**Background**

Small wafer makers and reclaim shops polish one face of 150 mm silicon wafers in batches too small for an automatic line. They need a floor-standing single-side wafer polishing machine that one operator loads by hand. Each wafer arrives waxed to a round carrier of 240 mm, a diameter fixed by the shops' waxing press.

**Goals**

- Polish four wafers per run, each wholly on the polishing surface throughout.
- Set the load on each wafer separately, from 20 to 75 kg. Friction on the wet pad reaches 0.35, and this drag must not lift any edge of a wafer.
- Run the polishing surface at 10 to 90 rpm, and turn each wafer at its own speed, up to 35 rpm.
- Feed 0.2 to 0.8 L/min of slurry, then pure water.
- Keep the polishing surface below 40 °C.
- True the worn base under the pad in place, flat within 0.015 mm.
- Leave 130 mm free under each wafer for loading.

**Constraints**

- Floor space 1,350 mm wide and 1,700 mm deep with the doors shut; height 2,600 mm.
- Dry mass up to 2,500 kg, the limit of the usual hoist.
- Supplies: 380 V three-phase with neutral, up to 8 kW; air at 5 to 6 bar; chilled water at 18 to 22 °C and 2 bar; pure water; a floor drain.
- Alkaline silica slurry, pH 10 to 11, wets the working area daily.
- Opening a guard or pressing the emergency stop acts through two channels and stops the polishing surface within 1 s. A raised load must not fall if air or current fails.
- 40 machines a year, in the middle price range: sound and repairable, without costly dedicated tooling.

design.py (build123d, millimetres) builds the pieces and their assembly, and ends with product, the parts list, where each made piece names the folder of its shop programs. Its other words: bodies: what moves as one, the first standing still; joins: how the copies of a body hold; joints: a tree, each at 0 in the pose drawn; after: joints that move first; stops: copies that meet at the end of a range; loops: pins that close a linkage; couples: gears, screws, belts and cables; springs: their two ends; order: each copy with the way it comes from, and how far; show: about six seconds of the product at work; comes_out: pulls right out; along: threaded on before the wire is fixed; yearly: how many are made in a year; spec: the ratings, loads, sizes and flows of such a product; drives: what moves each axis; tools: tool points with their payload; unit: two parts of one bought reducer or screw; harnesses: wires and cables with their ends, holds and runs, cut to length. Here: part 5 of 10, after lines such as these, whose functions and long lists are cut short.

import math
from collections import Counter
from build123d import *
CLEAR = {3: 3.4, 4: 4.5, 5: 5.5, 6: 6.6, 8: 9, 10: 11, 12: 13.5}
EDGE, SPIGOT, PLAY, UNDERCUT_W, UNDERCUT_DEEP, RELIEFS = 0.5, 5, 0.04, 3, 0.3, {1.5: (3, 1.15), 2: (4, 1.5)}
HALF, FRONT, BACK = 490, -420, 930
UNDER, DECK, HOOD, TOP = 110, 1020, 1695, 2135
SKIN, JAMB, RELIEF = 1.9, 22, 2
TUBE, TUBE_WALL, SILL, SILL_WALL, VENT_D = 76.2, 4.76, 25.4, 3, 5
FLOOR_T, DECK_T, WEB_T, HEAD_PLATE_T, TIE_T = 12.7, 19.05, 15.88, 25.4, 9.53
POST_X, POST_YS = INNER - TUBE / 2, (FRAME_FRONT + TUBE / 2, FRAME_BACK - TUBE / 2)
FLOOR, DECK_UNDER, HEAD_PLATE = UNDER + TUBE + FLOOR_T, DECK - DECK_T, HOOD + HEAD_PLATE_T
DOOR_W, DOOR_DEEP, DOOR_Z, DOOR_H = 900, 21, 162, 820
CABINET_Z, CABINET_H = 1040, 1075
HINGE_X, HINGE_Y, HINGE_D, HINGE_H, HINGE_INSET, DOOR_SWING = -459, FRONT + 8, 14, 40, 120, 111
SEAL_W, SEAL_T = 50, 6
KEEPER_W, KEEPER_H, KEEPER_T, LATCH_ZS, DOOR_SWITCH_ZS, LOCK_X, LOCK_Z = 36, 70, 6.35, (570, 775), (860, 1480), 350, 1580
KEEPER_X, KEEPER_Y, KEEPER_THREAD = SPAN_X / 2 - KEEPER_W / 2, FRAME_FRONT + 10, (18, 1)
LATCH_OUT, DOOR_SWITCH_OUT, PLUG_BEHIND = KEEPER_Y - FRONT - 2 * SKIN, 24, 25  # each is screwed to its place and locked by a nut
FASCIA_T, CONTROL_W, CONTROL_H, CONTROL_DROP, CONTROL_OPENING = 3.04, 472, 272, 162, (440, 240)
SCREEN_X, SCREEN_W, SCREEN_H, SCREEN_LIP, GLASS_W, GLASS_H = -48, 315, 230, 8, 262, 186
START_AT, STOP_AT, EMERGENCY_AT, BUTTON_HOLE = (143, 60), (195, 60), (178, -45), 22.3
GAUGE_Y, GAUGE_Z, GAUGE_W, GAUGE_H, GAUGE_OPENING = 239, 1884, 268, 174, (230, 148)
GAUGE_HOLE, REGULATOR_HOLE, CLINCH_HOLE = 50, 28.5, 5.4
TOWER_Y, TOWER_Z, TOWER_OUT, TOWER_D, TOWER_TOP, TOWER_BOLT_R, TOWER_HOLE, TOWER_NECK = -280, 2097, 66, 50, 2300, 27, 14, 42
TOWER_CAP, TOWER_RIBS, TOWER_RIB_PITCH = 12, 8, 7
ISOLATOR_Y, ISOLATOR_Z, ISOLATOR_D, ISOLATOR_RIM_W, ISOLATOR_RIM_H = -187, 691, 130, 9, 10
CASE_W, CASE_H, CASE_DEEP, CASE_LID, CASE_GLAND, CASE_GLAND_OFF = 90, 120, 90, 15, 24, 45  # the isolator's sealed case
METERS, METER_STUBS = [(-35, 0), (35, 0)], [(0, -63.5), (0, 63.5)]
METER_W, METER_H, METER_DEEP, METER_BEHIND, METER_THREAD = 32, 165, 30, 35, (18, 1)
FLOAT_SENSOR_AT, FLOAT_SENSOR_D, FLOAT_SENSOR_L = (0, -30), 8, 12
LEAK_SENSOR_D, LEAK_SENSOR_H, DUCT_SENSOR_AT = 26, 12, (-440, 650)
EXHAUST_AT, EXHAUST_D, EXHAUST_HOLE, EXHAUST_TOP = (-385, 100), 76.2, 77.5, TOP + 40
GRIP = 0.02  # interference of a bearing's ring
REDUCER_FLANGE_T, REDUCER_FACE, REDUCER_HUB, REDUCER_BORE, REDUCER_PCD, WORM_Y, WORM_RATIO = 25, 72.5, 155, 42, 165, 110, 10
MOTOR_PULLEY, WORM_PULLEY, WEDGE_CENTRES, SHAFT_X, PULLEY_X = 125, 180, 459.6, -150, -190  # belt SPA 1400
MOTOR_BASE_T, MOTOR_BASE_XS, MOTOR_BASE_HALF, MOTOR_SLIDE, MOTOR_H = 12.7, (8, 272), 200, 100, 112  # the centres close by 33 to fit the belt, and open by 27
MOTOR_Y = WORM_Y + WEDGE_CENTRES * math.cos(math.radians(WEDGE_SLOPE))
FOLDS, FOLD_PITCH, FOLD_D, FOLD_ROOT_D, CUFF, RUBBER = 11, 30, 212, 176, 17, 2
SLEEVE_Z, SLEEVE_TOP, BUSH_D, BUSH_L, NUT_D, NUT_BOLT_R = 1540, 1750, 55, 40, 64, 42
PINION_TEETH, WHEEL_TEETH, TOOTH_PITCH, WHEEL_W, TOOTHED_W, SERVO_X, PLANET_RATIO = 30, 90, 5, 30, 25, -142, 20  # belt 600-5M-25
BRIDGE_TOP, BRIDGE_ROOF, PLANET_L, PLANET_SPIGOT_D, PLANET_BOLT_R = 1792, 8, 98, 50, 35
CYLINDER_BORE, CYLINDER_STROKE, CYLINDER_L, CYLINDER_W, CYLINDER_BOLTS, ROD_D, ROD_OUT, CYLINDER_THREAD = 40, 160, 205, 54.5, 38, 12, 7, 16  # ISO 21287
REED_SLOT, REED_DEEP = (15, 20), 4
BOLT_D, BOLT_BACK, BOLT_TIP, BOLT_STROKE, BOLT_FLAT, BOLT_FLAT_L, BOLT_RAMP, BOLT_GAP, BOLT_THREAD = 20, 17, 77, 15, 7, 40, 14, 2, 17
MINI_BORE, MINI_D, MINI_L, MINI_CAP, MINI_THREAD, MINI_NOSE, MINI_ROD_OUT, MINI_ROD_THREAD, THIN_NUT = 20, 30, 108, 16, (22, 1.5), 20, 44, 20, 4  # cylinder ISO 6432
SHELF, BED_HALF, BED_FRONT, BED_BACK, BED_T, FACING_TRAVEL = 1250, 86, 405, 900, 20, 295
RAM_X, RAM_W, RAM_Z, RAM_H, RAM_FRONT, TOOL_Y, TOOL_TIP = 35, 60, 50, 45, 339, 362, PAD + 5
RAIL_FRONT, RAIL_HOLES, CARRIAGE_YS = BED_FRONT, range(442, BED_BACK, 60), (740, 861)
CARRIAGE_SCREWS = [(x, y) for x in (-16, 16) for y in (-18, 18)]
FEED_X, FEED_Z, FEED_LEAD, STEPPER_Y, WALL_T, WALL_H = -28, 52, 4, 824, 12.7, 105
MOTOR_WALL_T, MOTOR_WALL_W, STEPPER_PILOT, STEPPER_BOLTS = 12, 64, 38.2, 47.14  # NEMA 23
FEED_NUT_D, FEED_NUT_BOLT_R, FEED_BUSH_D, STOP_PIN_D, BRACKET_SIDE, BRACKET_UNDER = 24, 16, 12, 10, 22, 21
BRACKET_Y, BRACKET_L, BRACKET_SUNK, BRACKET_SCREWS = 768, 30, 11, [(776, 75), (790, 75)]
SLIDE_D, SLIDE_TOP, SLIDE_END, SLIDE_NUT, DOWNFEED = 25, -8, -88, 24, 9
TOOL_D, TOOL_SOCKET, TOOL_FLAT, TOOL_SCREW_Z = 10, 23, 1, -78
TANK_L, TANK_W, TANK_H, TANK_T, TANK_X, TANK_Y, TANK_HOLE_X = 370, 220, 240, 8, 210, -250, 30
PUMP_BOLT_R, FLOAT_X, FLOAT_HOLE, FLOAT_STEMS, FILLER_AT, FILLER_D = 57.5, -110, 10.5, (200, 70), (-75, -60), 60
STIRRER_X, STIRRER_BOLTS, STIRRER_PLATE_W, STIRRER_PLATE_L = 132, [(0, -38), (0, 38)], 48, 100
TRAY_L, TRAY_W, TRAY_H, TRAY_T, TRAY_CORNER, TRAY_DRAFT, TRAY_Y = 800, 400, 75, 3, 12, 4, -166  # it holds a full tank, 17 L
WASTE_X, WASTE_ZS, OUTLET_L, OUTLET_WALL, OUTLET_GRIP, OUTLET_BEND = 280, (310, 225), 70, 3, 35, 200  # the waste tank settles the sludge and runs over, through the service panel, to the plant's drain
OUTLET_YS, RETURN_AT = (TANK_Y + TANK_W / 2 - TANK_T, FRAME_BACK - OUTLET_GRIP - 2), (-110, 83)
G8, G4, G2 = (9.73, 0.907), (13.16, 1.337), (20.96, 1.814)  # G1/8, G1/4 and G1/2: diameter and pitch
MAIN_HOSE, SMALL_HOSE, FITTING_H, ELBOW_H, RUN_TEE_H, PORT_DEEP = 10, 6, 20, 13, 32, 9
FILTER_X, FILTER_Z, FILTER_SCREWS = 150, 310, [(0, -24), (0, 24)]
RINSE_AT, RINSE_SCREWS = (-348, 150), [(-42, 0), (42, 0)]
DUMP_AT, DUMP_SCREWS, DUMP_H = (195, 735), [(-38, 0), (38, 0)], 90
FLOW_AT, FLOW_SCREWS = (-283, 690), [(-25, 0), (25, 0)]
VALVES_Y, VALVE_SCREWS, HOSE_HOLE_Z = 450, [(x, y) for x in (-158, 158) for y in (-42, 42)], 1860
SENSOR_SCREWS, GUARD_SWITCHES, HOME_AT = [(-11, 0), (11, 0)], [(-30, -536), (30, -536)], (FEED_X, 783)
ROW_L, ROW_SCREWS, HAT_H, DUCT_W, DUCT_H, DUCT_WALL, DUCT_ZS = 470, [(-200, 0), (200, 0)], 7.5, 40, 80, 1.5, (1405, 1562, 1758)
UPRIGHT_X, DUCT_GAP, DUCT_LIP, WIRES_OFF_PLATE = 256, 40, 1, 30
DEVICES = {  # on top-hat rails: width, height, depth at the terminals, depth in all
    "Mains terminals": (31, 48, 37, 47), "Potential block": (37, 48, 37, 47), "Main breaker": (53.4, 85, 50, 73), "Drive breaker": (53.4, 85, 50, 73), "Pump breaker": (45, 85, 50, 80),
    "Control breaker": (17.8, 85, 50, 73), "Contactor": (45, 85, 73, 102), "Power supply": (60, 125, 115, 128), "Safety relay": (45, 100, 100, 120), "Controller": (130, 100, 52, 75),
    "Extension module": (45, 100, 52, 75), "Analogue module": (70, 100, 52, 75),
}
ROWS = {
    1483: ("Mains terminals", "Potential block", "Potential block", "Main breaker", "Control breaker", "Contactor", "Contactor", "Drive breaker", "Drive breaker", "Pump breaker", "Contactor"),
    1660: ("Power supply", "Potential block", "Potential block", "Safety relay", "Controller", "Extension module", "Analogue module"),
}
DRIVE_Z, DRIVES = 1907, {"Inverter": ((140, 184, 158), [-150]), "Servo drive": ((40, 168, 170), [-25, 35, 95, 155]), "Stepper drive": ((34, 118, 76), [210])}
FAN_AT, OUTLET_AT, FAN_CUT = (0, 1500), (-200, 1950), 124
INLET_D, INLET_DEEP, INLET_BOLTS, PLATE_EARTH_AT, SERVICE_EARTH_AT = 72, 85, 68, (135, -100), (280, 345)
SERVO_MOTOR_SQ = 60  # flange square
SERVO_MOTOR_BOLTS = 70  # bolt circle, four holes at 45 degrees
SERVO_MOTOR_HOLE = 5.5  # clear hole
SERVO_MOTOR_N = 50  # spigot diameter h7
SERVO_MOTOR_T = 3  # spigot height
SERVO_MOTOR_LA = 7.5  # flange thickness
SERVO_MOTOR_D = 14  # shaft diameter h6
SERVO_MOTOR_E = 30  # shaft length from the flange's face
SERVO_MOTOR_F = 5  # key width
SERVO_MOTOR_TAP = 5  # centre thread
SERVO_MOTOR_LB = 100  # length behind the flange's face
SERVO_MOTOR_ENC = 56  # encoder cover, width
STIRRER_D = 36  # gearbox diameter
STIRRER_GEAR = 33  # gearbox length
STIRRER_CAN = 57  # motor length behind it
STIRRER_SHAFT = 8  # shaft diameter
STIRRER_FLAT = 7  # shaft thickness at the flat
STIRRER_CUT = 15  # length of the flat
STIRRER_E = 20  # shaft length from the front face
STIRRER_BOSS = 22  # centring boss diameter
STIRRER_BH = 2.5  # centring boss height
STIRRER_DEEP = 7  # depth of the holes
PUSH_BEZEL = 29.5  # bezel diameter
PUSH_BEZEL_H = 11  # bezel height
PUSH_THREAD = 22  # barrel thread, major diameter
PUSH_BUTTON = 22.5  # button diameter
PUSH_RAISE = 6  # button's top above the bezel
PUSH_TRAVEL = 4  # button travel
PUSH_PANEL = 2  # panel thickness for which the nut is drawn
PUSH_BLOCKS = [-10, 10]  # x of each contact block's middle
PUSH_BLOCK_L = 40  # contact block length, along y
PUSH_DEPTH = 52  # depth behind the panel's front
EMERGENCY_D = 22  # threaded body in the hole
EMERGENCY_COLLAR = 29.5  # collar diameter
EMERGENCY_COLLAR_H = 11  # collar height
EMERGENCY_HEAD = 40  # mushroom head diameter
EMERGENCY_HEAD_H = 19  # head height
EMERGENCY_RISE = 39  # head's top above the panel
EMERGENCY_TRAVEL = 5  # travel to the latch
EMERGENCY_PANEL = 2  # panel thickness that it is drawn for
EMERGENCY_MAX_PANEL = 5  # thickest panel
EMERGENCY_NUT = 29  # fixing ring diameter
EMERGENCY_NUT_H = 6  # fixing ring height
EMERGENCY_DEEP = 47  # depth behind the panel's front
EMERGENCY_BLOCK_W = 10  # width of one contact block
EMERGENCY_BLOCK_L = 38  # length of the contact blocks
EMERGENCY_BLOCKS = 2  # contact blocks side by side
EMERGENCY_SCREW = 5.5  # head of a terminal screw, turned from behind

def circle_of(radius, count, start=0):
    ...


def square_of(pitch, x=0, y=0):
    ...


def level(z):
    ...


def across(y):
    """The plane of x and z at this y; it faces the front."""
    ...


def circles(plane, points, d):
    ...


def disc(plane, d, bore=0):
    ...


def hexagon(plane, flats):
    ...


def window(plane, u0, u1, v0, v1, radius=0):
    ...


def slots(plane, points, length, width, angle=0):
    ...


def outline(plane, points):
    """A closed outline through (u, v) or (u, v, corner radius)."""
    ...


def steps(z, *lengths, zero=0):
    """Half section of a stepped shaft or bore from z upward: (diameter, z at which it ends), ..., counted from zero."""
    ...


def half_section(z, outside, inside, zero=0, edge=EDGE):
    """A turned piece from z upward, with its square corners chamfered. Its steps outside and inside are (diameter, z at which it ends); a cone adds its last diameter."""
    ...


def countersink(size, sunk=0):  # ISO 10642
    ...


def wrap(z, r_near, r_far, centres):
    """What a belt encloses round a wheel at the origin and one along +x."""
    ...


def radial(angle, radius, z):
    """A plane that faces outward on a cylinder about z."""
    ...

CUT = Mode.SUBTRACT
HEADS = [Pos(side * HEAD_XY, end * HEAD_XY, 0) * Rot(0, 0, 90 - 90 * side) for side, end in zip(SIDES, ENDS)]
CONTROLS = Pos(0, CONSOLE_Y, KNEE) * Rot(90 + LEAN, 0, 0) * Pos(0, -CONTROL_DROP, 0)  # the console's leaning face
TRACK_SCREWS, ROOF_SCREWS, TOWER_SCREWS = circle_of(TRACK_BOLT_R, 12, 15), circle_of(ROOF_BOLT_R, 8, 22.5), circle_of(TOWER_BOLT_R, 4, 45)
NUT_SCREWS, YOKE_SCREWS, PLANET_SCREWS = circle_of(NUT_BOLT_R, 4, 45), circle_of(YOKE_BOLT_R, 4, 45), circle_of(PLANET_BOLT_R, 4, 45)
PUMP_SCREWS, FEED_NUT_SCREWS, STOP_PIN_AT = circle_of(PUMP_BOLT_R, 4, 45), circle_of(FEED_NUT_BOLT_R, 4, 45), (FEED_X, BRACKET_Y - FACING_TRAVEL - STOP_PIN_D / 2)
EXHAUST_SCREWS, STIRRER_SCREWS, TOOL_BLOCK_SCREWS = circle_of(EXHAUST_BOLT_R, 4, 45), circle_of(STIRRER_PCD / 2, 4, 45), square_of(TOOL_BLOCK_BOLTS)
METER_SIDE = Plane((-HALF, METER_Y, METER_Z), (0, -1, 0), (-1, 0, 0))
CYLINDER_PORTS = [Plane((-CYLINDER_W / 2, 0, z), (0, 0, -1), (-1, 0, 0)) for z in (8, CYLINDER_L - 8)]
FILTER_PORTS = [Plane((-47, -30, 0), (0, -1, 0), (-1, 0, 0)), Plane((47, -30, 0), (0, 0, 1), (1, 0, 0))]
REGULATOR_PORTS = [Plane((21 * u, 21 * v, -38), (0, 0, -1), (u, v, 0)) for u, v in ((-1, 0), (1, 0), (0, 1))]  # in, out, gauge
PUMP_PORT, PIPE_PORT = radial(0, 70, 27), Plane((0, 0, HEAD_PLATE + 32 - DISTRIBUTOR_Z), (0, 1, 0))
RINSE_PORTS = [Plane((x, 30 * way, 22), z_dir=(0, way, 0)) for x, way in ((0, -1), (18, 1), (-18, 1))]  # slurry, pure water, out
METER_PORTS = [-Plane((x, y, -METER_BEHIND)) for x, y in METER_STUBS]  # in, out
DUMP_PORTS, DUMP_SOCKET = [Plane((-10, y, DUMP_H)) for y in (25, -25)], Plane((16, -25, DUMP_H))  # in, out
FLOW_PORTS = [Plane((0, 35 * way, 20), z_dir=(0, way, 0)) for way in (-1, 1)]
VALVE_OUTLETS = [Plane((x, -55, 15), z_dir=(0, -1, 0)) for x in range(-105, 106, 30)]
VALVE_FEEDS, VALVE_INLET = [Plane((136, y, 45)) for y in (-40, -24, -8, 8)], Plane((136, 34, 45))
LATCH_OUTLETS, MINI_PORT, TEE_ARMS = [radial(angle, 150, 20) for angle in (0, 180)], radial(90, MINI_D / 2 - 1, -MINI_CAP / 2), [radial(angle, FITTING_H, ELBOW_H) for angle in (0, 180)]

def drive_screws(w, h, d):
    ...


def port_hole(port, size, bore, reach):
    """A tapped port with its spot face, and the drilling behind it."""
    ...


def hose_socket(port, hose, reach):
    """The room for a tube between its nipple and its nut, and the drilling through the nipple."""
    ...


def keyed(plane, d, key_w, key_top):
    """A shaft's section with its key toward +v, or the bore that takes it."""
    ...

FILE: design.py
def make_servo_motor_housing():
    top = (Align.CENTER, Align.CENTER, Align.MAX)
    with BuildPart() as housing:
        Box(SERVO_MOTOR_SQ, SERVO_MOTOR_SQ, SERVO_MOTOR_LB - 0.3 * SERVO_MOTOR_ENC, align=top)
        chamfer(housing.edges().filter_by(Axis.Z), 0.06 * SERVO_MOTOR_SQ)
        with Locations((0, 0, -SERVO_MOTOR_LA)):
            with PolarLocations(SERVO_MOTOR_BOLTS / 2, 4, 45):
                Cylinder(SERVO_MOTOR_HOLE, SERVO_MOTOR_LB, align=top, mode=Mode.SUBTRACT)  # room for the screws
        with Locations((0, 0, 0.3 * SERVO_MOTOR_ENC - SERVO_MOTOR_LB)):
            Box(SERVO_MOTOR_ENC, SERVO_MOTOR_ENC, 0.3 * SERVO_MOTOR_ENC, align=top)  # encoder cover
        with Locations((0, 0, SERVO_MOTOR_T / 2)):
            Cylinder(SERVO_MOTOR_N / 2, SERVO_MOTOR_T)
        with PolarLocations(SERVO_MOTOR_BOLTS / 2, 4, 45):
            Cylinder(SERVO_MOTOR_HOLE / 2, 3 * SERVO_MOTOR_LA, mode=Mode.SUBTRACT)
        with Locations((0, SERVO_MOTOR_SQ / 2, -0.55 * SERVO_MOTOR_LB), (0, SERVO_MOTOR_SQ / 2, 0.45 * SERVO_MOTOR_ENC - SERVO_MOTOR_LB)):
            Box(0.3 * SERVO_MOTOR_SQ, 0.3 * SERVO_MOTOR_SQ, 0.2 * SERVO_MOTOR_ENC)  # plug bases
        with Locations((0, 0, SERVO_MOTOR_T)):
            Cylinder(SERVO_MOTOR_D / 2 + 0.1, SERVO_MOTOR_T + 0.8 * SERVO_MOTOR_LB, align=top, mode=Mode.SUBTRACT)
    return housing.part


def make_servo_motor_shaft():
    with BuildPart() as shaft:
        with Locations((0, 0, SERVO_MOTOR_E)):
            Cylinder(SERVO_MOTOR_D / 2, SERVO_MOTOR_E + 0.75 * SERVO_MOTOR_LB, align=(Align.CENTER, Align.CENTER, Align.MAX))
        chamfer(shaft.edges().group_by(Axis.Z)[-1], SERVO_MOTOR_D * 0.04)
        with Locations((0, SERVO_MOTOR_D / 2 + 0.4 * SERVO_MOTOR_F, 0.58 * SERVO_MOTOR_E)):
            Box(SERVO_MOTOR_F, SERVO_MOTOR_D / 2, 0.6 * SERVO_MOTOR_E, align=(Align.CENTER, Align.MAX, Align.CENTER))  # key
        with Locations((0, 0, SERVO_MOTOR_E)):
            Cylinder(SERVO_MOTOR_TAP / 2, 4 * SERVO_MOTOR_TAP, mode=Mode.SUBTRACT)
    return shaft.part


def make_planetary_gearbox():
    with BuildPart() as case:
        extrude(window(Plane.XY, -30, 30, -30, 30, 3), -6)
        extrude(window(level(-PLANET_L), -30, 30, -30, 30, 3), 20)
        revolve(steps(-PLANET_L, (59, 0), (PLANET_SPIGOT_D - PLAY, 7)), Axis.Z)
        revolve(steps(-PLANET_L, (50, 4 - PLANET_L), (28.2, 40 - PLANET_L), (12.2, -30)), Axis.Z, mode=CUT)
        extrude(disc(level(7), 20.2), -40, mode=CUT)
        extrude(circles(Plane.XY, PLANET_SCREWS, CLEAR[5]), -6, mode=CUT)
        extrude(circles(level(-PLANET_L), PLANET_SCREWS, 5), 12, mode=CUT)
    return case.part


def make_planetary_input():
    """The clamp hub with the sun shaft."""
    with BuildPart() as hub:
        revolve(steps(5 - PLANET_L, (28, 39.9 - PLANET_L), (12, -33)), Axis.Z)
        extrude(keyed(level(5 - PLANET_L), 14, 5, 9.3), 27, mode=CUT)
    return hub.part


def make_planetary_output():
    with BuildPart() as shaft:
        revolve(steps(-32.9, (20, 9), (16, 37)), Axis.Z)
        extrude(keyed(level(12), 16, 5, 10), 22)
    return shaft.part


def tip_radius(teeth):
    return teeth * TOOTH_PITCH / (2 * math.pi) - 0.57  # HTD 5M


def toothed(teeth):
    with BuildSketch() as sketch:
        Circle(tip_radius(teeth))
        with PolarLocations(tip_radius(teeth) - 0.55, teeth):
            Circle(1.6, mode=CUT)
    return sketch.sketch

def make_head_pulley():
    with BuildPart() as pulley:
        extrude(toothed(WHEEL_TEETH), WHEEL_W)
        extrude(disc(Plane.XY, NUT_D), WHEEL_W, mode=CUT)
        extrude(circles(Plane.XY, NUT_SCREWS, CLEAR[6]), WHEEL_W, mode=CUT)
    return pulley.part


def make_servo_pulley():
    with BuildPart() as pulley:
        extrude(toothed(PINION_TEETH), WHEEL_W / 2 - 1, both=True)
        for side in (-1, 1):
            extrude(disc(level(side * (WHEEL_W / 2 - 1)), 54), side * 1.5)
        extrude(keyed(Plane.XY, 16, 5, 10.3), WHEEL_W, both=True, mode=CUT)
    return pulley.part


def make_toothed_belt():
    with BuildPart() as belt:
        extrude(wrap(0, tip_radius(WHEEL_TEETH) + 1.7, tip_radius(PINION_TEETH) + 1.7, -SERVO_X), TOOTHED_W / 2, both=True)
        extrude(wrap(0, tip_radius(WHEEL_TEETH), tip_radius(PINION_TEETH), -SERVO_X), TOOTHED_W / 2, both=True, mode=CUT)
    return belt.part


def make_lift_cylinder():
    half = CYLINDER_W / 2
    with BuildPart() as body:
        extrude(window(Plane.XY, -half, half, -half, half, 5), CYLINDER_L)
        revolve(steps(15, (CYLINDER_BORE, 30 + CYLINDER_STROKE), (ROD_D + 0.1, CYLINDER_L)), Axis.Z, mode=CUT)
        extrude(circles(Plane.XY, square_of(CYLINDER_BOLTS), 6), CYLINDER_THREAD, mode=CUT)
        add([port_hole(port, G8, 5, 15) for port in CYLINDER_PORTS], mode=CUT)
        extrude(circles(level(7), [(5 - CYLINDER_BORE / 2, 0)], 4), CYLINDER_L - 14, mode=CUT)
        extrude(window(Plane.XY, -half, REED_DEEP - half, *REED_SLOT), CYLINDER_L, mode=CUT)  # slot for the reed switch
    return body.part


def make_lift_rod():
    """The rod's end is the origin."""
    piston = 15 - CYLINDER_L - ROD_OUT
    with BuildPart() as rod:
        revolve(steps(piston, (CYLINDER_BORE - 0.1, piston + 15), (ROD_D, 0)), Axis.Z)
        extrude(disc(Plane.XY, 8), -CYLINDER_THREAD, mode=CUT)
    return rod.part


def make_latch_cylinder():
    """The shoulder of its nose is the origin; the spring lies behind the piston."""
    heel = -2 * MINI_CAP - BOLT_STROKE
    outside = [(MINI_D, MINI_CAP - MINI_L), (MINI_BORE + 1.5, -MINI_CAP), (MINI_D, 0), (MINI_THREAD[0], MINI_NOSE)]
    with BuildPart() as body:
        revolve(half_section(-MINI_L, outside, [(0, MINI_CAP - MINI_L), (MINI_BORE - 3, heel), (MINI_BORE, -MINI_CAP), (8.1, MINI_NOSE)]), Axis.Z)
        add(port_hole(MINI_PORT, G8, 3, MINI_D / 2), mode=CUT)
        extrude(circles(level(-MINI_CAP), [(0, MINI_BORE / 2 - 3)], 3), MINI_CAP / 2, mode=CUT)
        extrude(disc(level(-MINI_L), 2), MINI_CAP, mode=CUT)  # vent
    return body.part


def make_latch_rod():
    with BuildPart() as rod:
        revolve(steps(-2 * MINI_CAP, (MINI_BORE - 0.1, -MINI_CAP), (8, MINI_ROD_OUT + BOLT_STROKE)), Axis.Z)
    return rod.part


def rail_section(play):
    right = [(10 + play, -play), (10 + play, 7), (7.3 + play, 9.5), (7.3 + play, 12), (10 + play, 14.5), (10 + play, 17.5 + play)]
    return outline(Plane.XZ, right + [(-x, z) for x, z in right[::-1]])


def make_facing_rail():
    holes = [(0, y - RAIL_FRONT) for y in RAIL_HOLES]
    with BuildPart() as rail:
        extrude(rail_section(0), RAIL_FRONT - BED_BACK)
        extrude(circles(Plane.XY, holes, 6), 18, mode=CUT)
        extrude(circles(level(9), holes, 9.5), 9, mode=CUT)
    return rail.part


def make_facing_carriage():
    with BuildPart() as carriage:
        extrude(window(Plane.XZ, -22, 22, 4.6, 30), 25.25, both=True)
        extrude(window(Plane.XZ, -21.5, 21.5, 4.6, 29), 38.75, both=True)  # end caps with wipers
        extrude(circles(Plane.YZ, [(32, 22)], 6), 29)  # grease nipple
        extrude(rail_section(0.05), 40, both=True, mode=CUT)
        extrude(circles(level(30), CARRIAGE_SCREWS, 5), -6, mode=CUT)
    return carriage.part


def make_feed_motor():
    with BuildPart() as motor:
        extrude(window(Plane.XY, -28.5, 28.5, -28.5, 28.5, 4), -76)
        extrude(circles(level(-5), square_of(52), 17), -71, mode=CUT)
        extrude(disc(Plane.XY, 38.1), 1.6)
        extrude(circles(Plane.XY, square_of(STEPPER_BOLTS), 5.2), -5, mode=CUT)
        extrude(disc(level(1.6), 12.2), -61.6, mode=CUT)
    return motor.part


def make_feed_screw():
    with BuildPart() as screw:
        revolve(steps(-59.9, (12, STEPPER_Y - BED_FRONT - 1), (8, STEPPER_Y - BED_FRONT + WALL_T - 1)), Axis.Z)
    return screw.part


def make_feed_nut():
    with BuildPart() as nut:
        revolve(steps(-10, (40, 0), (FEED_NUT_D - GRIP, 25)), Axis.Z)
        extrude(disc(level(-10), 12.1), 35, mode=CUT)
        extrude(circles(Plane.XY, FEED_NUT_SCREWS, CLEAR[4]), -10, mode=CUT)
    return nut.part


def make_facing_tool():
    """A round shank with a clamping flat, and its tip at the origin."""
    length = SHELF + RAM_Z + SLIDE_END + TOOL_SOCKET - TOOL_TIP
    with BuildPart() as tool:
        revolve(outline(Plane.XZ, [(0, 0), (0.8, 0), (TOOL_D / 2 - 0.02, 16), (TOOL_D / 2 - 0.02, length), (0, length)]), Axis.Z)
        extrude(window(Plane.XY, 0.4, TOOL_D, -TOOL_D, TOOL_D), 12, mode=CUT)  # rake face
        extrude(window(Plane.XY, TOOL_D / 2 - TOOL_FLAT, TOOL_D, -TOOL_D, TOOL_D), length, mode=CUT)
    return tool.part


def make_slurry_pump():
    with BuildPart() as pump:
        revolve(steps(-220, (96, -185), (45, 0), (130, 10), (80, 40), (100, 150)), Axis.Z)
        extrude(disc(radial(0, 0, 27), 33), 70)
        add(port_hole(PUMP_PORT, G2, 14, 70), mode=CUT)
        extrude(disc(level(-220), 20), 256, mode=CUT)
        extrude(window(level(70), -30, 30, 40, 86, 4), 60)  # terminal box
        extrude(circles(Plane.XY, PUMP_SCREWS, 7), 10, mode=CUT)
    return pump.part


def make_stirrer_motor():
    with BuildPart() as motor:
        revolve(half_section(-STIRRER_GEAR - STIRRER_CAN, [(STIRRER_D - 1, -STIRRER_GEAR), (STIRRER_D, 0), (STIRRER_BOSS, STIRRER_BH)], [(0, -STIRRER_DEEP), (STIRRER_SHAFT + 0.2, STIRRER_BH)]), Axis.Z)
        extrude(circles(Plane.XY, STIRRER_SCREWS, 3), -STIRRER_DEEP, mode=CUT)
    return motor.part


def make_stirrer_motor_shaft():
    with BuildPart() as shaft:
        revolve(half_section(-STIRRER_DEEP, [(STIRRER_SHAFT - GRIP, STIRRER_E)], [(0, STIRRER_E)]), Axis.Z)
        extrude(window(level(STIRRER_E), STIRRER_FLAT - STIRRER_SHAFT / 2, STIRRER_SHAFT, -STIRRER_SHAFT, STIRRER_SHAFT), -STIRRER_CUT, mode=CUT)
    return shaft.part


def make_float_switch(stem):
    """Its shoulder lies under the lid, whose top is z = 0."""
    with BuildPart() as switch:
        revolve(steps(-stem, (14, 3 - stem), (26, 29 - stem), (8, -TANK_T), (10, 9)), Axis.Z)
        extrude(hexagon(level(-TANK_T), 17), -5)
    return switch.part


# Bought: controls. Each seats on its panel's face at z = 0


def make_touch_panel():
    w, h, lip = SCREEN_W / 2, SCREEN_H / 2, SCREEN_LIP + 0.5
    with BuildPart() as panel:
        extrude(window(Plane.XY, -w, w, -h, h, 4), 6)
        extrude(window(Plane.XY, lip - w, w - lip, lip - h, h - lip, 2), -45)
        extrude(window(level(6), -GLASS_W / 2 - 1, GLASS_W / 2 + 1, -GLASS_H / 2 - 1, GLASS_H / 2 + 1), -1.5, mode=CUT)
    return panel.part


def make_touch_glass():
    with BuildPart() as glass:
        extrude(window(level(4.5), -GLASS_W / 2, GLASS_W / 2, -GLASS_H / 2, GLASS_H / 2), 1.2)
    return glass.part


def make_screen_clamp():
    w, h, lip = SCREEN_W / 2, SCREEN_H / 2, SCREEN_LIP + 0.5
    with BuildPart() as clamp:
        extrude(window(level(-FASCIA_T), -w, w, -h, h, 4), -12)
        extrude(window(level(-FASCIA_T), lip - w, w - lip, lip - h, h - lip, 2), -12, mode=CUT)
    return clamp.part


def make_push_barrel():
    with BuildPart() as barrel:
        with Locations((0, 0, PUSH_BEZEL_H / 2)):
            Cylinder(PUSH_BEZEL / 2, PUSH_BEZEL_H)
        chamfer(barrel.edges().sort_by(Axis.Z)[-1], 2.2)
        with Locations((0, 0, -9)):
            Cylinder(PUSH_THREAD / 2, 18)
        with Locations((0, 0, 1)):
            Cylinder(PUSH_BUTTON / 2 + 0.15, 20, align=(Align.CENTER, Align.CENTER, Align.MIN), mode=Mode.SUBTRACT)
        with Locations((0, PUSH_THREAD / 2, -0.8)):
            Box(3, 2.4, 1.6)  # key for the notch in the panel
    return barrel.part


def make_push_button():
    with BuildPart() as button:
        with Locations((0, 0, 1.2 + PUSH_TRAVEL)):
            Cylinder(PUSH_BUTTON / 2, PUSH_BEZEL_H + PUSH_RAISE - 1.2 - PUSH_TRAVEL, align=(Align.CENTER, Align.CENTER, Align.MIN))
        fillet(button.edges().sort_by(Axis.Z)[-1], 0.8)
    return button.part


def make_push_nut():
    with BuildPart() as nut:
        with BuildSketch(Plane.XY.offset(-PUSH_PANEL)):
            Circle(14)
            with PolarLocations(14, 12):
                Circle(1, mode=Mode.SUBTRACT)  # grips for the ring spanner
            Circle(PUSH_THREAD / 2 + 0.05, mode=Mode.SUBTRACT)
        extrude(amount=-5)
    return nut.part


def make_push_blocks():
    with BuildPart() as blocks:
        with BuildSketch(Plane.XY.offset(-14)):
            RectangleRounded(30, PUSH_BLOCK_L, 2)  # collar that clips on the barrel
        extrude(amount=-10)
        with Locations((0, 0, -14)):
            Cylinder(PUSH_THREAD / 2 + 0.05, 8, mode=Mode.SUBTRACT)
        with Locations(*[(x, 0, -12 - PUSH_DEPTH / 2) for x in PUSH_BLOCKS]):
            Box(9.6, PUSH_BLOCK_L - 2, PUSH_DEPTH - 24)
        with Locations(*[(x, s * (PUSH_BLOCK_L / 2 - 6), -PUSH_DEPTH) for x in PUSH_BLOCKS for s in (-1, 1)]):
            Cylinder(3.3, 8, mode=Mode.SUBTRACT)  # terminal screws
        with Locations(*[(x, s * (PUSH_BLOCK_L / 2 - 6), -PUSH_DEPTH + 3) for x in PUSH_BLOCKS for s in (-1, 1)]):
            Cylinder(2.8, 2.4)
            Box(6, 0.8, 1.2, align=(Align.CENTER, Align.CENTER, Align.MAX), mode=Mode.SUBTRACT)
    return blocks.part


def make_emergency_body():
    with BuildPart() as body:
        Cylinder(EMERGENCY_COLLAR / 2, EMERGENCY_COLLAR_H, align=(Align.CENTER, Align.CENTER, Align.MIN))
        fillet(body.edges().group_by(Axis.Z)[-1], 1.2)
        Cylinder(EMERGENCY_D / 2, EMERGENCY_MAX_PANEL + EMERGENCY_NUT_H + 2, rotation=(180, 0, 0), align=(Align.CENTER, Align.CENTER, Align.MIN))
        with Locations((0, 0, EMERGENCY_COLLAR_H)):
            Cylinder(0.41 * EMERGENCY_D + 0.15, 2 * EMERGENCY_TRAVEL + 2, mode=Mode.SUBTRACT)  # the head's stem slides here
    return body.part


def make_emergency_head():
    with BuildPart() as head:
        with Locations((0, 0, EMERGENCY_RISE - EMERGENCY_HEAD_H / 2)):
            Cylinder(EMERGENCY_HEAD / 2, EMERGENCY_HEAD_H)
        fillet(head.edges().group_by(Axis.Z)[-1], 0.5 * EMERGENCY_HEAD_H)
        fillet(head.edges().group_by(Axis.Z)[0], 1.5)
        with Locations((0, 0, EMERGENCY_COLLAR_H - 0.8)):
            Cylinder(0.41 * EMERGENCY_D, EMERGENCY_RISE - EMERGENCY_COLLAR_H - 2, align=(Align.CENTER, Align.CENTER, Align.MIN))
        with BuildSketch(Plane.XY.offset(EMERGENCY_RISE)):  # arrows that show the way to turn
            for a in (0, 120, 240):
                SlotArc(CenterArc((0, 0), 0.19 * EMERGENCY_HEAD, a, 60), 0.035 * EMERGENCY_HEAD)
                with Locations(Location((0.19 * EMERGENCY_HEAD * math.cos(math.radians(a)), 0.19 * EMERGENCY_HEAD * math.sin(math.radians(a)), 0), (0, 0, a + 30))):
                    RegularPolygon(0.07 * EMERGENCY_HEAD, 3)
        extrude(amount=-0.7, mode=Mode.SUBTRACT)
    return head.part


def make_emergency_nut():
    with BuildPart() as nut:
        with Locations((0, 0, -EMERGENCY_PANEL - EMERGENCY_NUT_H / 2)):
            Cylinder(EMERGENCY_NUT / 2, EMERGENCY_NUT_H)
            with PolarLocations(EMERGENCY_NUT / 2, 12):
                Cylinder(0.05 * EMERGENCY_NUT, EMERGENCY_NUT_H, mode=Mode.SUBTRACT)
            Cylinder(EMERGENCY_D / 2, EMERGENCY_NUT_H, mode=Mode.SUBTRACT)
    return nut.part


def make_emergency_contacts():
    top = -EMERGENCY_MAX_PANEL - EMERGENCY_NUT_H - 2
    with BuildPart() as contacts:
        with Locations((0, 0, top - 3)):
            Box(EMERGENCY_COLLAR, EMERGENCY_COLLAR, 6)  # coupling on the body's end
        fillet(contacts.edges().filter_by(Axis.Z), 2)
        with Locations((0, 0, (top - 6 - EMERGENCY_DEEP) / 2)):
            with GridLocations(EMERGENCY_BLOCK_W, 0, EMERGENCY_BLOCKS, 1):
                Box(EMERGENCY_BLOCK_W - 0.3, EMERGENCY_BLOCK_L, EMERGENCY_DEEP + top - 6)
        with GridLocations(EMERGENCY_BLOCK_W, EMERGENCY_BLOCK_L, EMERGENCY_BLOCKS, 2):
            with Locations((0, 0, 8 - EMERGENCY_DEEP)):
                Box(4.5, 12, 4.5, mode=Mode.SUBTRACT)  # the wire goes in at the block's end
        with GridLocations(EMERGENCY_BLOCK_W, EMERGENCY_BLOCK_L - 10, EMERGENCY_BLOCKS, 2):
            with Locations((0, 0, -EMERGENCY_DEEP)):
                Cylinder(EMERGENCY_SCREW / 2 + 0.5, 6, mode=Mode.SUBTRACT)
            with Locations((0, 0, 2.2 - EMERGENCY_DEEP)):
                Cylinder(EMERGENCY_SCREW / 2, 2.4)  # terminal screw, sunk
            with Locations((0, 0, 1 - EMERGENCY_DEEP)):
                Box(EMERGENCY_SCREW, 1, 1.6, mode=Mode.SUBTRACT)
    return contacts.part


def make_pressure_gauge():
    with BuildPart() as gauge:
        revolve(steps(-42, (14, -26), (GAUGE_HOLE - 0.5, 0), (58, 5)), Axis.Z)
        add(hose_socket(-level(-42), SMALL_HOSE, 20), mode=CUT)
        chamfer(gauge.edges().group_by(Axis.Z)[-1], 2)
        extrude(disc(level(5), 46), -4, mode=CUT)
        extrude(disc(level(1), 3.1), -10, mode=CUT)
        with Locations((0, 0, 1)):
            with PolarLocations(19, 11, -45, 270, endpoint=True):
                Box(5, 0.8, 0.6, mode=CUT)
    return gauge.part


def make_gauge_pointer():
    with BuildPart() as pointer:
        extrude(outline(level(1.5), [(-2.5, -9), (2.5, -9), (0.5, 19), (-0.5, 19)]), 1)
        revolve(steps(-8.9, (3, 1.1), (8, 3)), Axis.Z)
    return pointer.part


def make_regulator():
    with BuildPart() as body:
        extrude(window(level(-FASCIA_T), -21, 21, -21, 21, 5), -52)
        extrude(disc(level(-FASCIA_T), 28), FASCIA_T + 8)
        extrude(disc(level(8), 10.1), -20, mode=CUT)
        extrude(disc(level(-44), 14), 12, mode=CUT)
        add([port_hole(port, G8, 5, 17) for port in REGULATOR_PORTS], mode=CUT)
    return body.part


def make_regulator_knob():
    with BuildPart() as knob:
        revolve(steps(-11.9, (10, 8.1), (27, 28)), Axis.Z)
        fillet(knob.edges().group_by(Axis.Z)[-1], 2)
        extrude(circles(level(12), circle_of(14.5, 12), 4), 16, mode=CUT)
    return knob.part


def make_tower_foot():
    """The folding foot of the signal tower; y is up."""
    with BuildPart() as foot:
        revolve(outline(Plane.XZ, [(0, 0), (34, 0), (34, 8, 2), (21, 8), (17, 30), (12, 34), (12, TOWER_OUT - 10), (0, TOWER_OUT - 10)]), Axis.Z)
        extrude(circles(Plane.YZ, [(0, TOWER_OUT)], 46), 18, both=True)
        extrude(circles(Plane.XZ, [(0, TOWER_OUT)], 34), -TOWER_NECK)
        for side in (-1, 1):
            extrude(circles(Plane.YZ.offset(18 * side), [(0, TOWER_OUT)], 14), -5 * side, mode=CUT)
        extrude(Pos(0, 0, TOWER_OUT) * hexagon(Plane.YZ, 8), 16.5, both=True)  # its sunk bolt and nut
        extrude(circles(Plane.XY, TOWER_SCREWS, CLEAR[4]), 8, mode=CUT)
    return foot.part


def make_tower_drum():
    """The lamp's base."""
    with BuildPart() as drum:
        extrude(disc(Plane.XY, TOWER_D), (TOWER_TOP - TOWER_Z - TOWER_NECK) / 2)
        fillet(drum.edges().filter_by(GeomType.CIRCLE), 2)
    return drum.part


def make_tower_lens():
    """It is ribbed, and a seam parts it from its cap; z runs down from the top."""
    plain = make_tower_drum()
    with BuildPart() as lens:
        add(plain)
        extrude(disc(level(TOWER_CAP), TOWER_D + 1, TOWER_D - 2), 1, mode=CUT)
        with Locations(*[(0, 0, TOWER_CAP + TOWER_RIB_PITCH * (k + 1)) for k in range(TOWER_RIBS)]):
            Torus(TOWER_D / 2 + 1.5, 2, mode=CUT)
    return lens.part


def make_isolator_dial():
    """A dish with a raised rim."""
    with BuildPart() as dial:
        revolve(steps(-16, (22, 0), (ISOLATOR_D, ISOLATOR_RIM_H)), Axis.Z)
        extrude(disc(level(2), ISOLATOR_D - 2 * ISOLATOR_RIM_W), ISOLATOR_RIM_H, mode=CUT)
        fillet(dial.edges().group_by(Axis.Z)[-1], 3)
        extrude(disc(level(2), 10.1), -20, mode=CUT)
    return dial.part


def make_isolator_handle():
    """Its bar bridges the dish."""
    under = ISOLATOR_RIM_H + 0.5
    with BuildPart() as handle:
        extrude(window(level(under), -ISOLATOR_D / 2 - 3, ISOLATOR_D / 2 + 3, -15, 15, 6), 8)
        fillet(handle.edges().group_by(Axis.Z)[-1], 3)
        revolve(steps(-15.9, (10, 2.1), (24, under)), Axis.Z)
    return handle.part


def make_isolator_switch():
    """In its sealed case. Both cables are connected on the bench and leave through M25 glands."""
    with BuildPart() as switch:
        extrude(window(level(-SKIN), -CASE_W / 2, CASE_W / 2, -CASE_H / 2, CASE_H / 2, 6), SKIN - CASE_DEEP)
        extrude(window(level(-CASE_DEEP), -CASE_W / 2 - 1, CASE_W / 2 + 1, -CASE_H / 2 - 1, CASE_H / 2 + 1, 7), CASE_LID)
        extrude(circles(level(-CASE_DEEP), [(u * (CASE_W / 2 - 7), v * (CASE_H / 2 - 7)) for u in (-1, 1) for v in (-1, 1)], 8), 4, mode=CUT)  # the lid's sunk screws
        glands = Plane.XZ.shift_origin((0, 0, -CASE_GLAND_OFF))
        extrude(hexagon(glands, 30), CASE_H / 2 + 6, both=True)
        extrude(disc(glands, 27), CASE_H / 2 + CASE_GLAND, both=True)
        extrude(disc(Plane.XY, 22), -18, mode=CUT)
    return switch.part


def make_door_plug(length):
    """A magnetic latch of the front door, or its safety switch."""
    with BuildPart() as plug:
        revolve(half_section(-PLUG_BEHIND, [(KEEPER_THREAD[0], length)], [(0, length)]), Axis.Z)
    return plug.part


def make_lock_housing():
    with BuildPart() as housing:
        revolve(steps(-28, (22, 0), (28, 4)), Axis.Z)
        extrude(disc(level(4), 14.1), -32, mode=CUT)
    return housing.part


def make_lock_cam():
    grip = KEEPER_Y + KEEPER_T - FRONT - SKIN
    with BuildPart() as cam:
        extrude(disc(Plane.XY, 14), -grip)
        extrude(window(Plane.XY, -4, 4, -4, 4), 4)  # for the square key
        extrude(window(level(-grip), -10, 40, -9, 9, 4), -4)
        for side in (-1, 1):  # ramps draw the door onto its seal
            extrude(outline(Plane.YZ.offset(10), [(3 * side, -grip), (9 * side, -grip), (9 * side, -grip - 2.5)]), 30, mode=CUT)
    return cam.part


def make_flat_sensor(height):
    with BuildPart() as sensor:
        extrude(window(Plane.XY, -18, 18, -13, 13, 2), height)
        with Locations(*[(x, y, height) for x, y in SENSOR_SCREWS]):
            CounterSinkHole(CLEAR[4] / 2, countersink(4) / 2, height, 90)
    return sensor.part


def make_leak_sensor():
    """A film on the floor is drawn into the gap under its lens."""
    with BuildPart() as sensor:
        revolve(half_section(0, [(LEAK_SENSOR_D, LEAK_SENSOR_H)], [(0, LEAK_SENSOR_H)], edge=1), Axis.Z)
        extrude(window(Plane.XZ, -5, 5, 0, 1), LEAK_SENSOR_D, both=True, mode=CUT)
    return sensor.part


def make_switch_tag():
    with BuildPart() as tag:
        extrude(window(Plane.XY, -6.5, 6.5, -6.5, 6.5, 2), 6)
    return tag.part


def make_reed_switch():
    with BuildPart() as switch:
        extrude(window(Plane.XY, -CYLINDER_W / 2 - 2, REED_DEEP - CYLINDER_W / 2, *REED_SLOT), 25)
    return switch.part


# Bought: cabinet


def make_top_hat_rail():  # EN 60715, 35 x 7.5
    right = [(13.5, 0), (13.5, HAT_H - 1), (17.5, HAT_H - 1), (17.5, HAT_H), (12.5, HAT_H), (12.5, 1)]
    with BuildPart() as rail:
        extrude(outline(Plane.YZ, right + [(-y, z) for y, z in right[::-1]]), ROW_L / 2, both=True)
        extrude(circles(Plane.XY, ROW_SCREWS, CLEAR[4]), 1, mode=CUT)
    return rail.part


def make_rail_device(w, h, shoulder, depth):
    """The mounting plate is z = 0."""
    with BuildPart() as device:
        extrude(window(level(2), -w / 2, w / 2, -h / 2, h / 2), shoulder)
        extrude(window(level(2), -w / 2, w / 2, -0.28 * h, 0.28 * h), depth)
        extrude(window(Plane.YZ, -16, 16, 0, HAT_H), w, both=True, mode=CUT)
        extrude(window(Plane.YZ, -17.5, 17.5, HAT_H - 1, HAT_H), w, both=True, mode=CUT)
        with BuildSketch(level(2 + shoulder)):
            with GridLocations(9, 0.8 * h, int(w // 9), 2):
                Circle(2.2)  # terminal screws
        extrude(amount=-4, mode=CUT)
    return device.part


def make_drive(w, h, d):
    body = h / 2 - 12.5
    with BuildPart() as drive:
        extrude(window(Plane.XY, -w / 2, w / 2, -h / 2, h / 2), 3)
        extrude(window(Plane.XY, -w / 2, w / 2, -body, body), d)
        with BuildSketch(Plane.XZ):
            with Locations((0, d / 6 + 3)):
                with GridLocations(10, 1, int(w // 10) - 1, 1):
                    Rectangle(6, d / 4)  # air ways of the heat sink
        extrude(amount=body, both=True, mode=CUT)
        extrude(window(level(d), -0.3 * w, 0.3 * w, body - 28, body - 10), -1, mode=CUT)  # display
        extrude(circles(Plane.XY, drive_screws(w, h, d), 5), 3, mode=CUT)
    return drive.part


def make_wiring_duct(gaps):
    """Its fingers are broken out where wires enter: (place along it, side)."""
    with BuildPart() as duct:
        extrude(window(Plane.YZ, -DUCT_W / 2, DUCT_W / 2, 0, DUCT_H), ROW_L / 2, both=True)
        for half, top in ((DUCT_W / 2 - DUCT_WALL, DUCT_H - DUCT_WALL), (DUCT_W / 2 - DUCT_WALL - DUCT_LIP, DUCT_H)):
            extrude(window(Plane.YZ, -half, half, DUCT_WALL, top), ROW_L / 2, both=True, mode=CUT)
        with BuildSketch(level(12)):
            with GridLocations(20, 1, ROW_L // 20, 1):
                Rectangle(8, DUCT_W)
            with Locations(*[(u, side * DUCT_W / 2) for u in range(-230, 231, 20) for side in (-1, 1) if any(s == side and abs(u - at) < DUCT_GAP / 2 + 1 for at, s in gaps)]):
                Rectangle(16, DUCT_W / 2)
        extrude(amount=DUCT_H, mode=CUT)
        extrude(circles(Plane.XY, ROW_SCREWS, CLEAR[4]), DUCT_WALL, mode=CUT)
    return duct.part


def make_duct_lid():
    """Its legs snap under the lips of the duct's fingers."""
    lip = DUCT_W / 2 - DUCT_WALL - DUCT_LIP
    right = [(lip - 1, 0), (lip - 1, -4), (lip, -4), (lip + 0.6, -2), (lip + 0.6, -DUCT_WALL), (lip, -DUCT_WALL), (lip, 0), (DUCT_W / 2, 0), (DUCT_W / 2, DUCT_WALL)]
    with BuildPart() as lid:
        extrude(outline(Plane.YZ, right + [(-y, z) for y, z in right[::-1]]), ROW_L / 2, both=True)
    return lid.part


def make_mains_inlet():  # IEC 60309-2, 32 A, 3P + N + E: shroud 63.4, pins 6 and 8 on a circle of 30.3
    pins = circle_of(15.15, 5, 90)
    with BuildPart() as inlet:
        extrude(window(Plane.XY, -42, 42, -42, 42, 8), 5)
        extrude(disc(Plane.XY, INLET_D), -INLET_DEEP)
        extrude(disc(level(5), 63.4), -46, mode=CUT)
        extrude(circles(level(-41), pins[:1], 8), 45)
        extrude(circles(level(-41), pins[1:], 6), 45)
        extrude(circles(Plane.XY, square_of(INLET_BOLTS), CLEAR[5]), 5, mode=CUT)
    return inlet.part


def make_filter_grille(deep):
    """With the fan behind it, or shallow as the outlet."""
    with BuildPart() as grille:
        extrude(window(Plane.XY, -74, 74, -74, 74), 12)
        chamfer(grille.edges().group_by(Axis.Z)[-1], 5)
        extrude(window(Plane.XY, -FAN_CUT / 2, FAN_CUT / 2, -FAN_CUT / 2, FAN_CUT / 2), -deep)
        extrude(disc(Plane.XY, 115, 46), -deep, mode=CUT)
        extrude(slots(Plane.XY, [(0, y) for y in range(-48, 49, 12)], 106, 6), 12, mode=CUT)
    return grille.part


def make_earth_stud():
    with BuildPart() as stud:
        revolve(steps(0, (20, 4), (6, 18)), Axis.Z)
    return stud.part


def make_tie_mount():
    with BuildPart() as mount:
        extrude(window(Plane.XY, -14, 14, -14, 14, 2), 1.5)
        extrude(window(Plane.XY, -6, 6, -4, 4), 5)
        extrude(window(Plane.XZ, -3, 3, 1.5, 3.5), 4, both=True, mode=CUT)
    return mount.part


def make_edge_trim(d):
    with BuildPart() as trim:
        revolve(steps(-RUBBER, (d + 16, 0), (d, WEB_T), (d + 16, WEB_T + RUBBER)), Axis.Z)
        extrude(disc(level(-RUBBER), d - 2 * RUBBER), WEB_T + 2 * RUBBER, mode=CUT)
        fillet(trim.edges().filter_by(GeomType.CIRCLE).group_by(SortBy.RADIUS)[0], RUBBER)
    return trim.part


def make_gland(size, bore):
    with BuildPart() as gland:
        revolve(steps(-10, (size, 0), (size + 2, size + 4)), Axis.Z)
        fillet(gland.edges().group_by(Axis.Z)[-1], 3)
        extrude(hexagon(Plane.XY, size + 5), 5)
        extrude(disc(level(-10), bore), size + 14, mode=CUT)
    return gland.part


# Bought: air and water


def make_straight_fitting(size, hose):
    with BuildPart() as fitting:
        revolve(steps(-6, (size[0], 0), (hose + 5, FITTING_H)), Axis.Z)
        extrude(hexagon(Plane.XY, round(size[0]) + 3), 5)
        add(hose_socket(level(FITTING_H), hose, FITTING_H + 6), mode=CUT)
    return fitting.part


def swivel_fitting(size, hose, arms):
    with BuildPart() as fitting:
        revolve(steps(-6, (size[0], 0), (hose + 5, ELBOW_H + hose / 2 + 3)), Axis.Z)
        extrude(hexagon(Plane.XY, round(size[0]) + 3), 5)
        for arm in arms:
            extrude(disc(arm, hose + 4), -FITTING_H)
        extrude(disc(level(-6), hose - 2), ELBOW_H + hose / 2 + 6, mode=CUT)
        for arm in arms:
            add(hose_socket(arm, hose, FITTING_H), mode=CUT)
    return fitting.part


def make_elbow_fitting(size, hose):
    return swivel_fitting(size, hose, TEE_ARMS[:1])


def make_tee_fitting(size, hose):
    return swivel_fitting(size, hose, TEE_ARMS)


def make_run_tee_fitting(size, hose):
    """An elbow with a second mouth in line with its thread."""
    elbow = make_elbow_fitting(size, hose)
    with BuildPart() as fitting:
        add(elbow)
        extrude(disc(level(RUN_TEE_H), hose + 4), ELBOW_H + hose / 2 + 3 - RUN_TEE_H)
        add(hose_socket(level(RUN_TEE_H), hose, RUN_TEE_H - ELBOW_H), mode=CUT)
    return fitting.part


def make_bulkhead_union():
    with BuildPart() as union:
        revolve(steps(-30, (16, -14), (20, 0), (16, 12)), Axis.Z)
        extrude(hexagon(Plane.XY, 24), 5)
        add([hose_socket(port, MAIN_HOSE, 25) for port in (level(12), -level(-30))], mode=CUT)
    return union.part


def make_air_filter():
    with BuildPart() as body:
        extrude(window(Plane.XY, -47, 47, -50, -10, 3), 14, both=True)
        extrude(circles(Plane.XY, [(-27, -30), (27, -30)], 34), -88)  # bowls
        extrude(circles(Plane.XY, [(-27, -30)], 29), 68)  # knob
        extrude(circles(across(-50), [(-27, 0)], 26), 14)  # gauge
        extrude(window(Plane.XZ, -7, 7, -31, 31), 4)  # bracket
        extrude(window(Plane.XZ, -2, 2, -12, 12), 10)
        extrude(circles(Plane.XZ, FILTER_SCREWS, CLEAR[5]), 4, mode=CUT)
        add([port_hole(port, G4, 8, 47) for port in FILTER_PORTS], mode=CUT)
    return body.part


def make_dump_valve():
    """Two valves in series: either one, when it is dead, shuts the supply and vents the machine."""
    with BuildPart() as valve:
        extrude(window(Plane.XY, -46, 46, -15, 15, 5), 10)
        extrude(window(Plane.XY, -28, 28, -45, 45, 4), DUMP_H)
        for x in (-14, 14):
            extrude(window(across(-45), x - 11, x + 11, 45, 80, 2), 25)  # coils
        extrude(circles(across(45), [(0, 30)], 24), -35)  # silencer
        add([hose_socket(port, MAIN_HOSE, 40) for port in DUMP_PORTS], mode=CUT)
        extrude(window(level(DUMP_H - 45), -16, -4, -30, 30), 10, mode=CUT)
        extrude(circles(Plane.XY, DUMP_SCREWS, CLEAR[6]), 10, mode=CUT)
    return valve.part


def make_valve_terminal():
    with BuildPart() as terminal:
        extrude(window(Plane.XY, -166, 166, -55, 55, 4), 10)
        extrude(window(Plane.XY, -150, 150, -55, 55), 30)
        for x in (-136, 136):
            extrude(window(Plane.XY, x - 14, x + 14, -55, 55), 45)  # end plates: plug, air
        for k, port in enumerate(VALVE_OUTLETS):  # a lifting valve and a proportional valve in turn
            extrude(window(level(30), port.origin.X - 13, port.origin.X + 13, -52, 52, 2), (35, 62)[k % 2])
        extrude(window(across(55), -40, 40, 4, 30, 2), -18)  # the latches' valve
        add([hose_socket(port, SMALL_HOSE, 20) for port in VALVE_OUTLETS + VALVE_FEEDS + LATCH_OUTLETS] + [hose_socket(VALVE_INLET, MAIN_HOSE, 20)], mode=CUT)
        extrude(circles(Plane.XY, VALVE_SCREWS, CLEAR[6]), 10, mode=CUT)
    return terminal.part


def make_flow_meter():
    """The liquid enters at the needle valve below, and lifts a float in the tapered bore."""
    (_, low), (_, high) = METER_STUBS
    with BuildPart() as meter:
        extrude(window(Plane.XY, -METER_W / 2, METER_W / 2, -METER_H / 2, METER_H / 2, 2), METER_DEEP)
        extrude(circles(Plane.XY, METER_STUBS, METER_THREAD[0]), -14)
        extrude(circles(Plane.XY, METER_STUBS, MAIN_HOSE + 5), -METER_BEHIND)
        revolve(outline(level(METER_DEEP / 2), [(0, low - 5), (5, low - 5), (7, high + 5), (0, high + 5)]), Axis((0, 0, METER_DEEP / 2), (0, 1, 0)), mode=CUT)
        add([hose_socket(port, MAIN_HOSE, METER_BEHIND + METER_DEEP / 2) for port in METER_PORTS], mode=CUT)
        extrude(circles(level(METER_DEEP), METER_STUBS[:1], 8.1), -7, mode=CUT)
    return meter.part


def make_slurry_meter():
    """A switch in its back sees the float sink when the flow fails."""
    plain = make_flow_meter()
    with BuildPart() as meter:
        add(plain)
        extrude(circles(Plane.XY, [FLOAT_SENSOR_AT], FLOAT_SENSOR_D), -FLOAT_SENSOR_L)
    return meter.part


def make_meter_knob():
    with BuildPart() as knob:
        revolve(half_section(METER_DEEP - 7, [(8, METER_DEEP + 5), (22, METER_DEEP + 19)], [(0, METER_DEEP + 19)], edge=1.5), Axis.Z)
    return knob.part


def make_flow_switch():
    with BuildPart() as switch:
        extrude(window(Plane.XY, -33, 33, -15, 15, 5), 6)
        extrude(window(Plane.XY, -16, 16, -35, 35, 4), 36)
        extrude(window(level(36), -8, 8, -22, 22, 2), 12)  # reed contact
        add([hose_socket(port, MAIN_HOSE, 36) for port in FLOW_PORTS], mode=CUT)
        extrude(circles(Plane.XY, FLOW_SCREWS, CLEAR[6]), 6, mode=CUT)
    return switch.part


def make_rinse_valve():
    with BuildPart() as valve:
        extrude(window(Plane.XY, -50, 50, -15, 15, 5), 10)
        extrude(window(Plane.XY, -33, 33, -30, 30, 4), 42)
        extrude(window(level(42), -18, 18, -22, 22, 4), 48)  # coil
        extrude(window(level(16), -24, 24, -14, 14), 12, mode=CUT)
        add([hose_socket(port, MAIN_HOSE, 20) for port in RINSE_PORTS], mode=CUT)
        extrude(circles(Plane.XY, RINSE_SCREWS, CLEAR[6]), 10, mode=CUT)
    return valve.part


# Places

ABOVE, BELOW, BEFORE, AFT, LEFT, RIGHT = [0, 0, 1], [0, 0, -1], [0, -1, 0], [0, 1, 0], [-1, 0, 0], [1, 0, 0]
OVER, TO_FRONT, TO_BACK, TO_RIGHT, TO_LEFT = Rot(180, 0, 0), Rot(90, 0, 0), Rot(-90, 0, 0), Rot(0, 90, 0), Rot(0, -90, 0)
BEHIND = Pos(0, FRONT + BACK, 0) * Rot(0, 0, 180)  # takes the front door's places to the back
FASCIA = CONTROLS * Pos(0, 0, FASCIA_T)
SIDE = Plane.YZ.offset(HALF).location
GAUGE_FACE, TOWER, ISOLATOR = SIDE * Pos(GAUGE_Y, GAUGE_Z, FASCIA_T), SIDE * Pos(TOWER_Y, TOWER_Z), SIDE * Pos(ISOLATOR_Y, ISOLATOR_Z)
BUTTONS = [FASCIA * Pos(*at) for at in (START_AT, STOP_AT, EMERGENCY_AT)]

HINGES = [side * Pos(HINGE_X, HINGE_Y, z) for side, low, high in ((Pos(), DOOR_Z, DOOR_H), (BEHIND, CABINET_Z, CABINET_H)) for z in (low + HINGE_INSET, low + high - HINGE_INSET)]
CORNERS = [(x, y) for y in POST_YS for x in (-POST_X, POST_X)]
SEAL_X = HALF - JAMB - SEAL_W / 2
SEAL_LOW, SEAL_ACROSS = UNDER + SILL, 2 * SEAL_X - SEAL_W
BELT_Z, SERVO_Z = SLEEVE_TOP + WHEEL_W / 2, BRIDGE_TOP + PLANET_L
MOTOR = Pos(SHAFT_X, MOTOR_Y, FLOOR + MOTOR_BASE_T) * Rot(0, 0, 180)
STAY = circle_of(REDUCER_PCD / 2, 1, -45)
FEED = Pos(FEED_X, STEPPER_Y, SHELF + FEED_Z)
FEED_NUT = Pos(FEED_X, BRACKET_Y + BRACKET_L, SHELF + FEED_Z)
TANKS = [Pos(side * TANK_X, TANK_Y, FLOOR + TRAY_T) for side in (-1, 1)]
FLOATS = [tank * Pos(FLOAT_X, 0, TANK_H + TANK_T) for tank in TANKS]
OUTLETS = [Pos(WASTE_X, y, z) * TO_BACK for y, z in zip(OUTLET_YS, WASTE_ZS)]
TOOL_HEAD, STIRRER = Pos(RAM_X, TOOL_Y, SHELF + RAM_Z), TANKS[0] * Pos(STIRRER_X, 0, TANK_H + TANK_T + FASCIA_T) * OVER
EXHAUST, FLOW_SWITCH = Pos(*EXHAUST_AT, 0), Pos(*FLOW_AT, FLOOR)
FLOW_METERS = [METER_SIDE.location * Pos(*at, FASCIA_T) for at in METERS]
PUMP = TANKS[0] * Pos(TANK_HOLE_X, 0, TANK_H + TANK_T) * Rot(0, 0, 90)


def on(points, z=0, turn=Rot(0, 0, 0), base=Pos()):
    return [base * Pos(x, y, z) * turn for x, y in points]


def each(piece, places):
    return [place * piece for place in places]


def per_head(piece, *places):
    return [head * place * piece for head in HEADS for place in places]


def up(z):
    return Pos(0, 0, z)


def in_ports(places, ports):
    return [place * port.location for place in places for port in ports]


def on_rails(name):
    return [MOUNTING * Pos(4 - ROW_L / 2 + sum(DEVICES[other][0] + 1 for other in row[:k]) + DEVICES[name][0] / 2, z) for z, row in ROWS.items() for k in range(len(row)) if row[k] == name]


def rail_devices(name):
    return each(make_rail_device(*DEVICES[name]), on_rails(name))


def duct_gaps(z):
    places = [place for name in DEVICES for place in on_rails(name)] + [place for name in DRIVES for place in drive_places(name)]
    return [(-place.position.X, 1 if place.position.Z > z else -1) for place in places if abs(place.position.Z - z) < 160]


def drive_places(name):
    return [MOUNTING * Pos(u, DRIVE_Z) for u in DRIVES[name][1]]
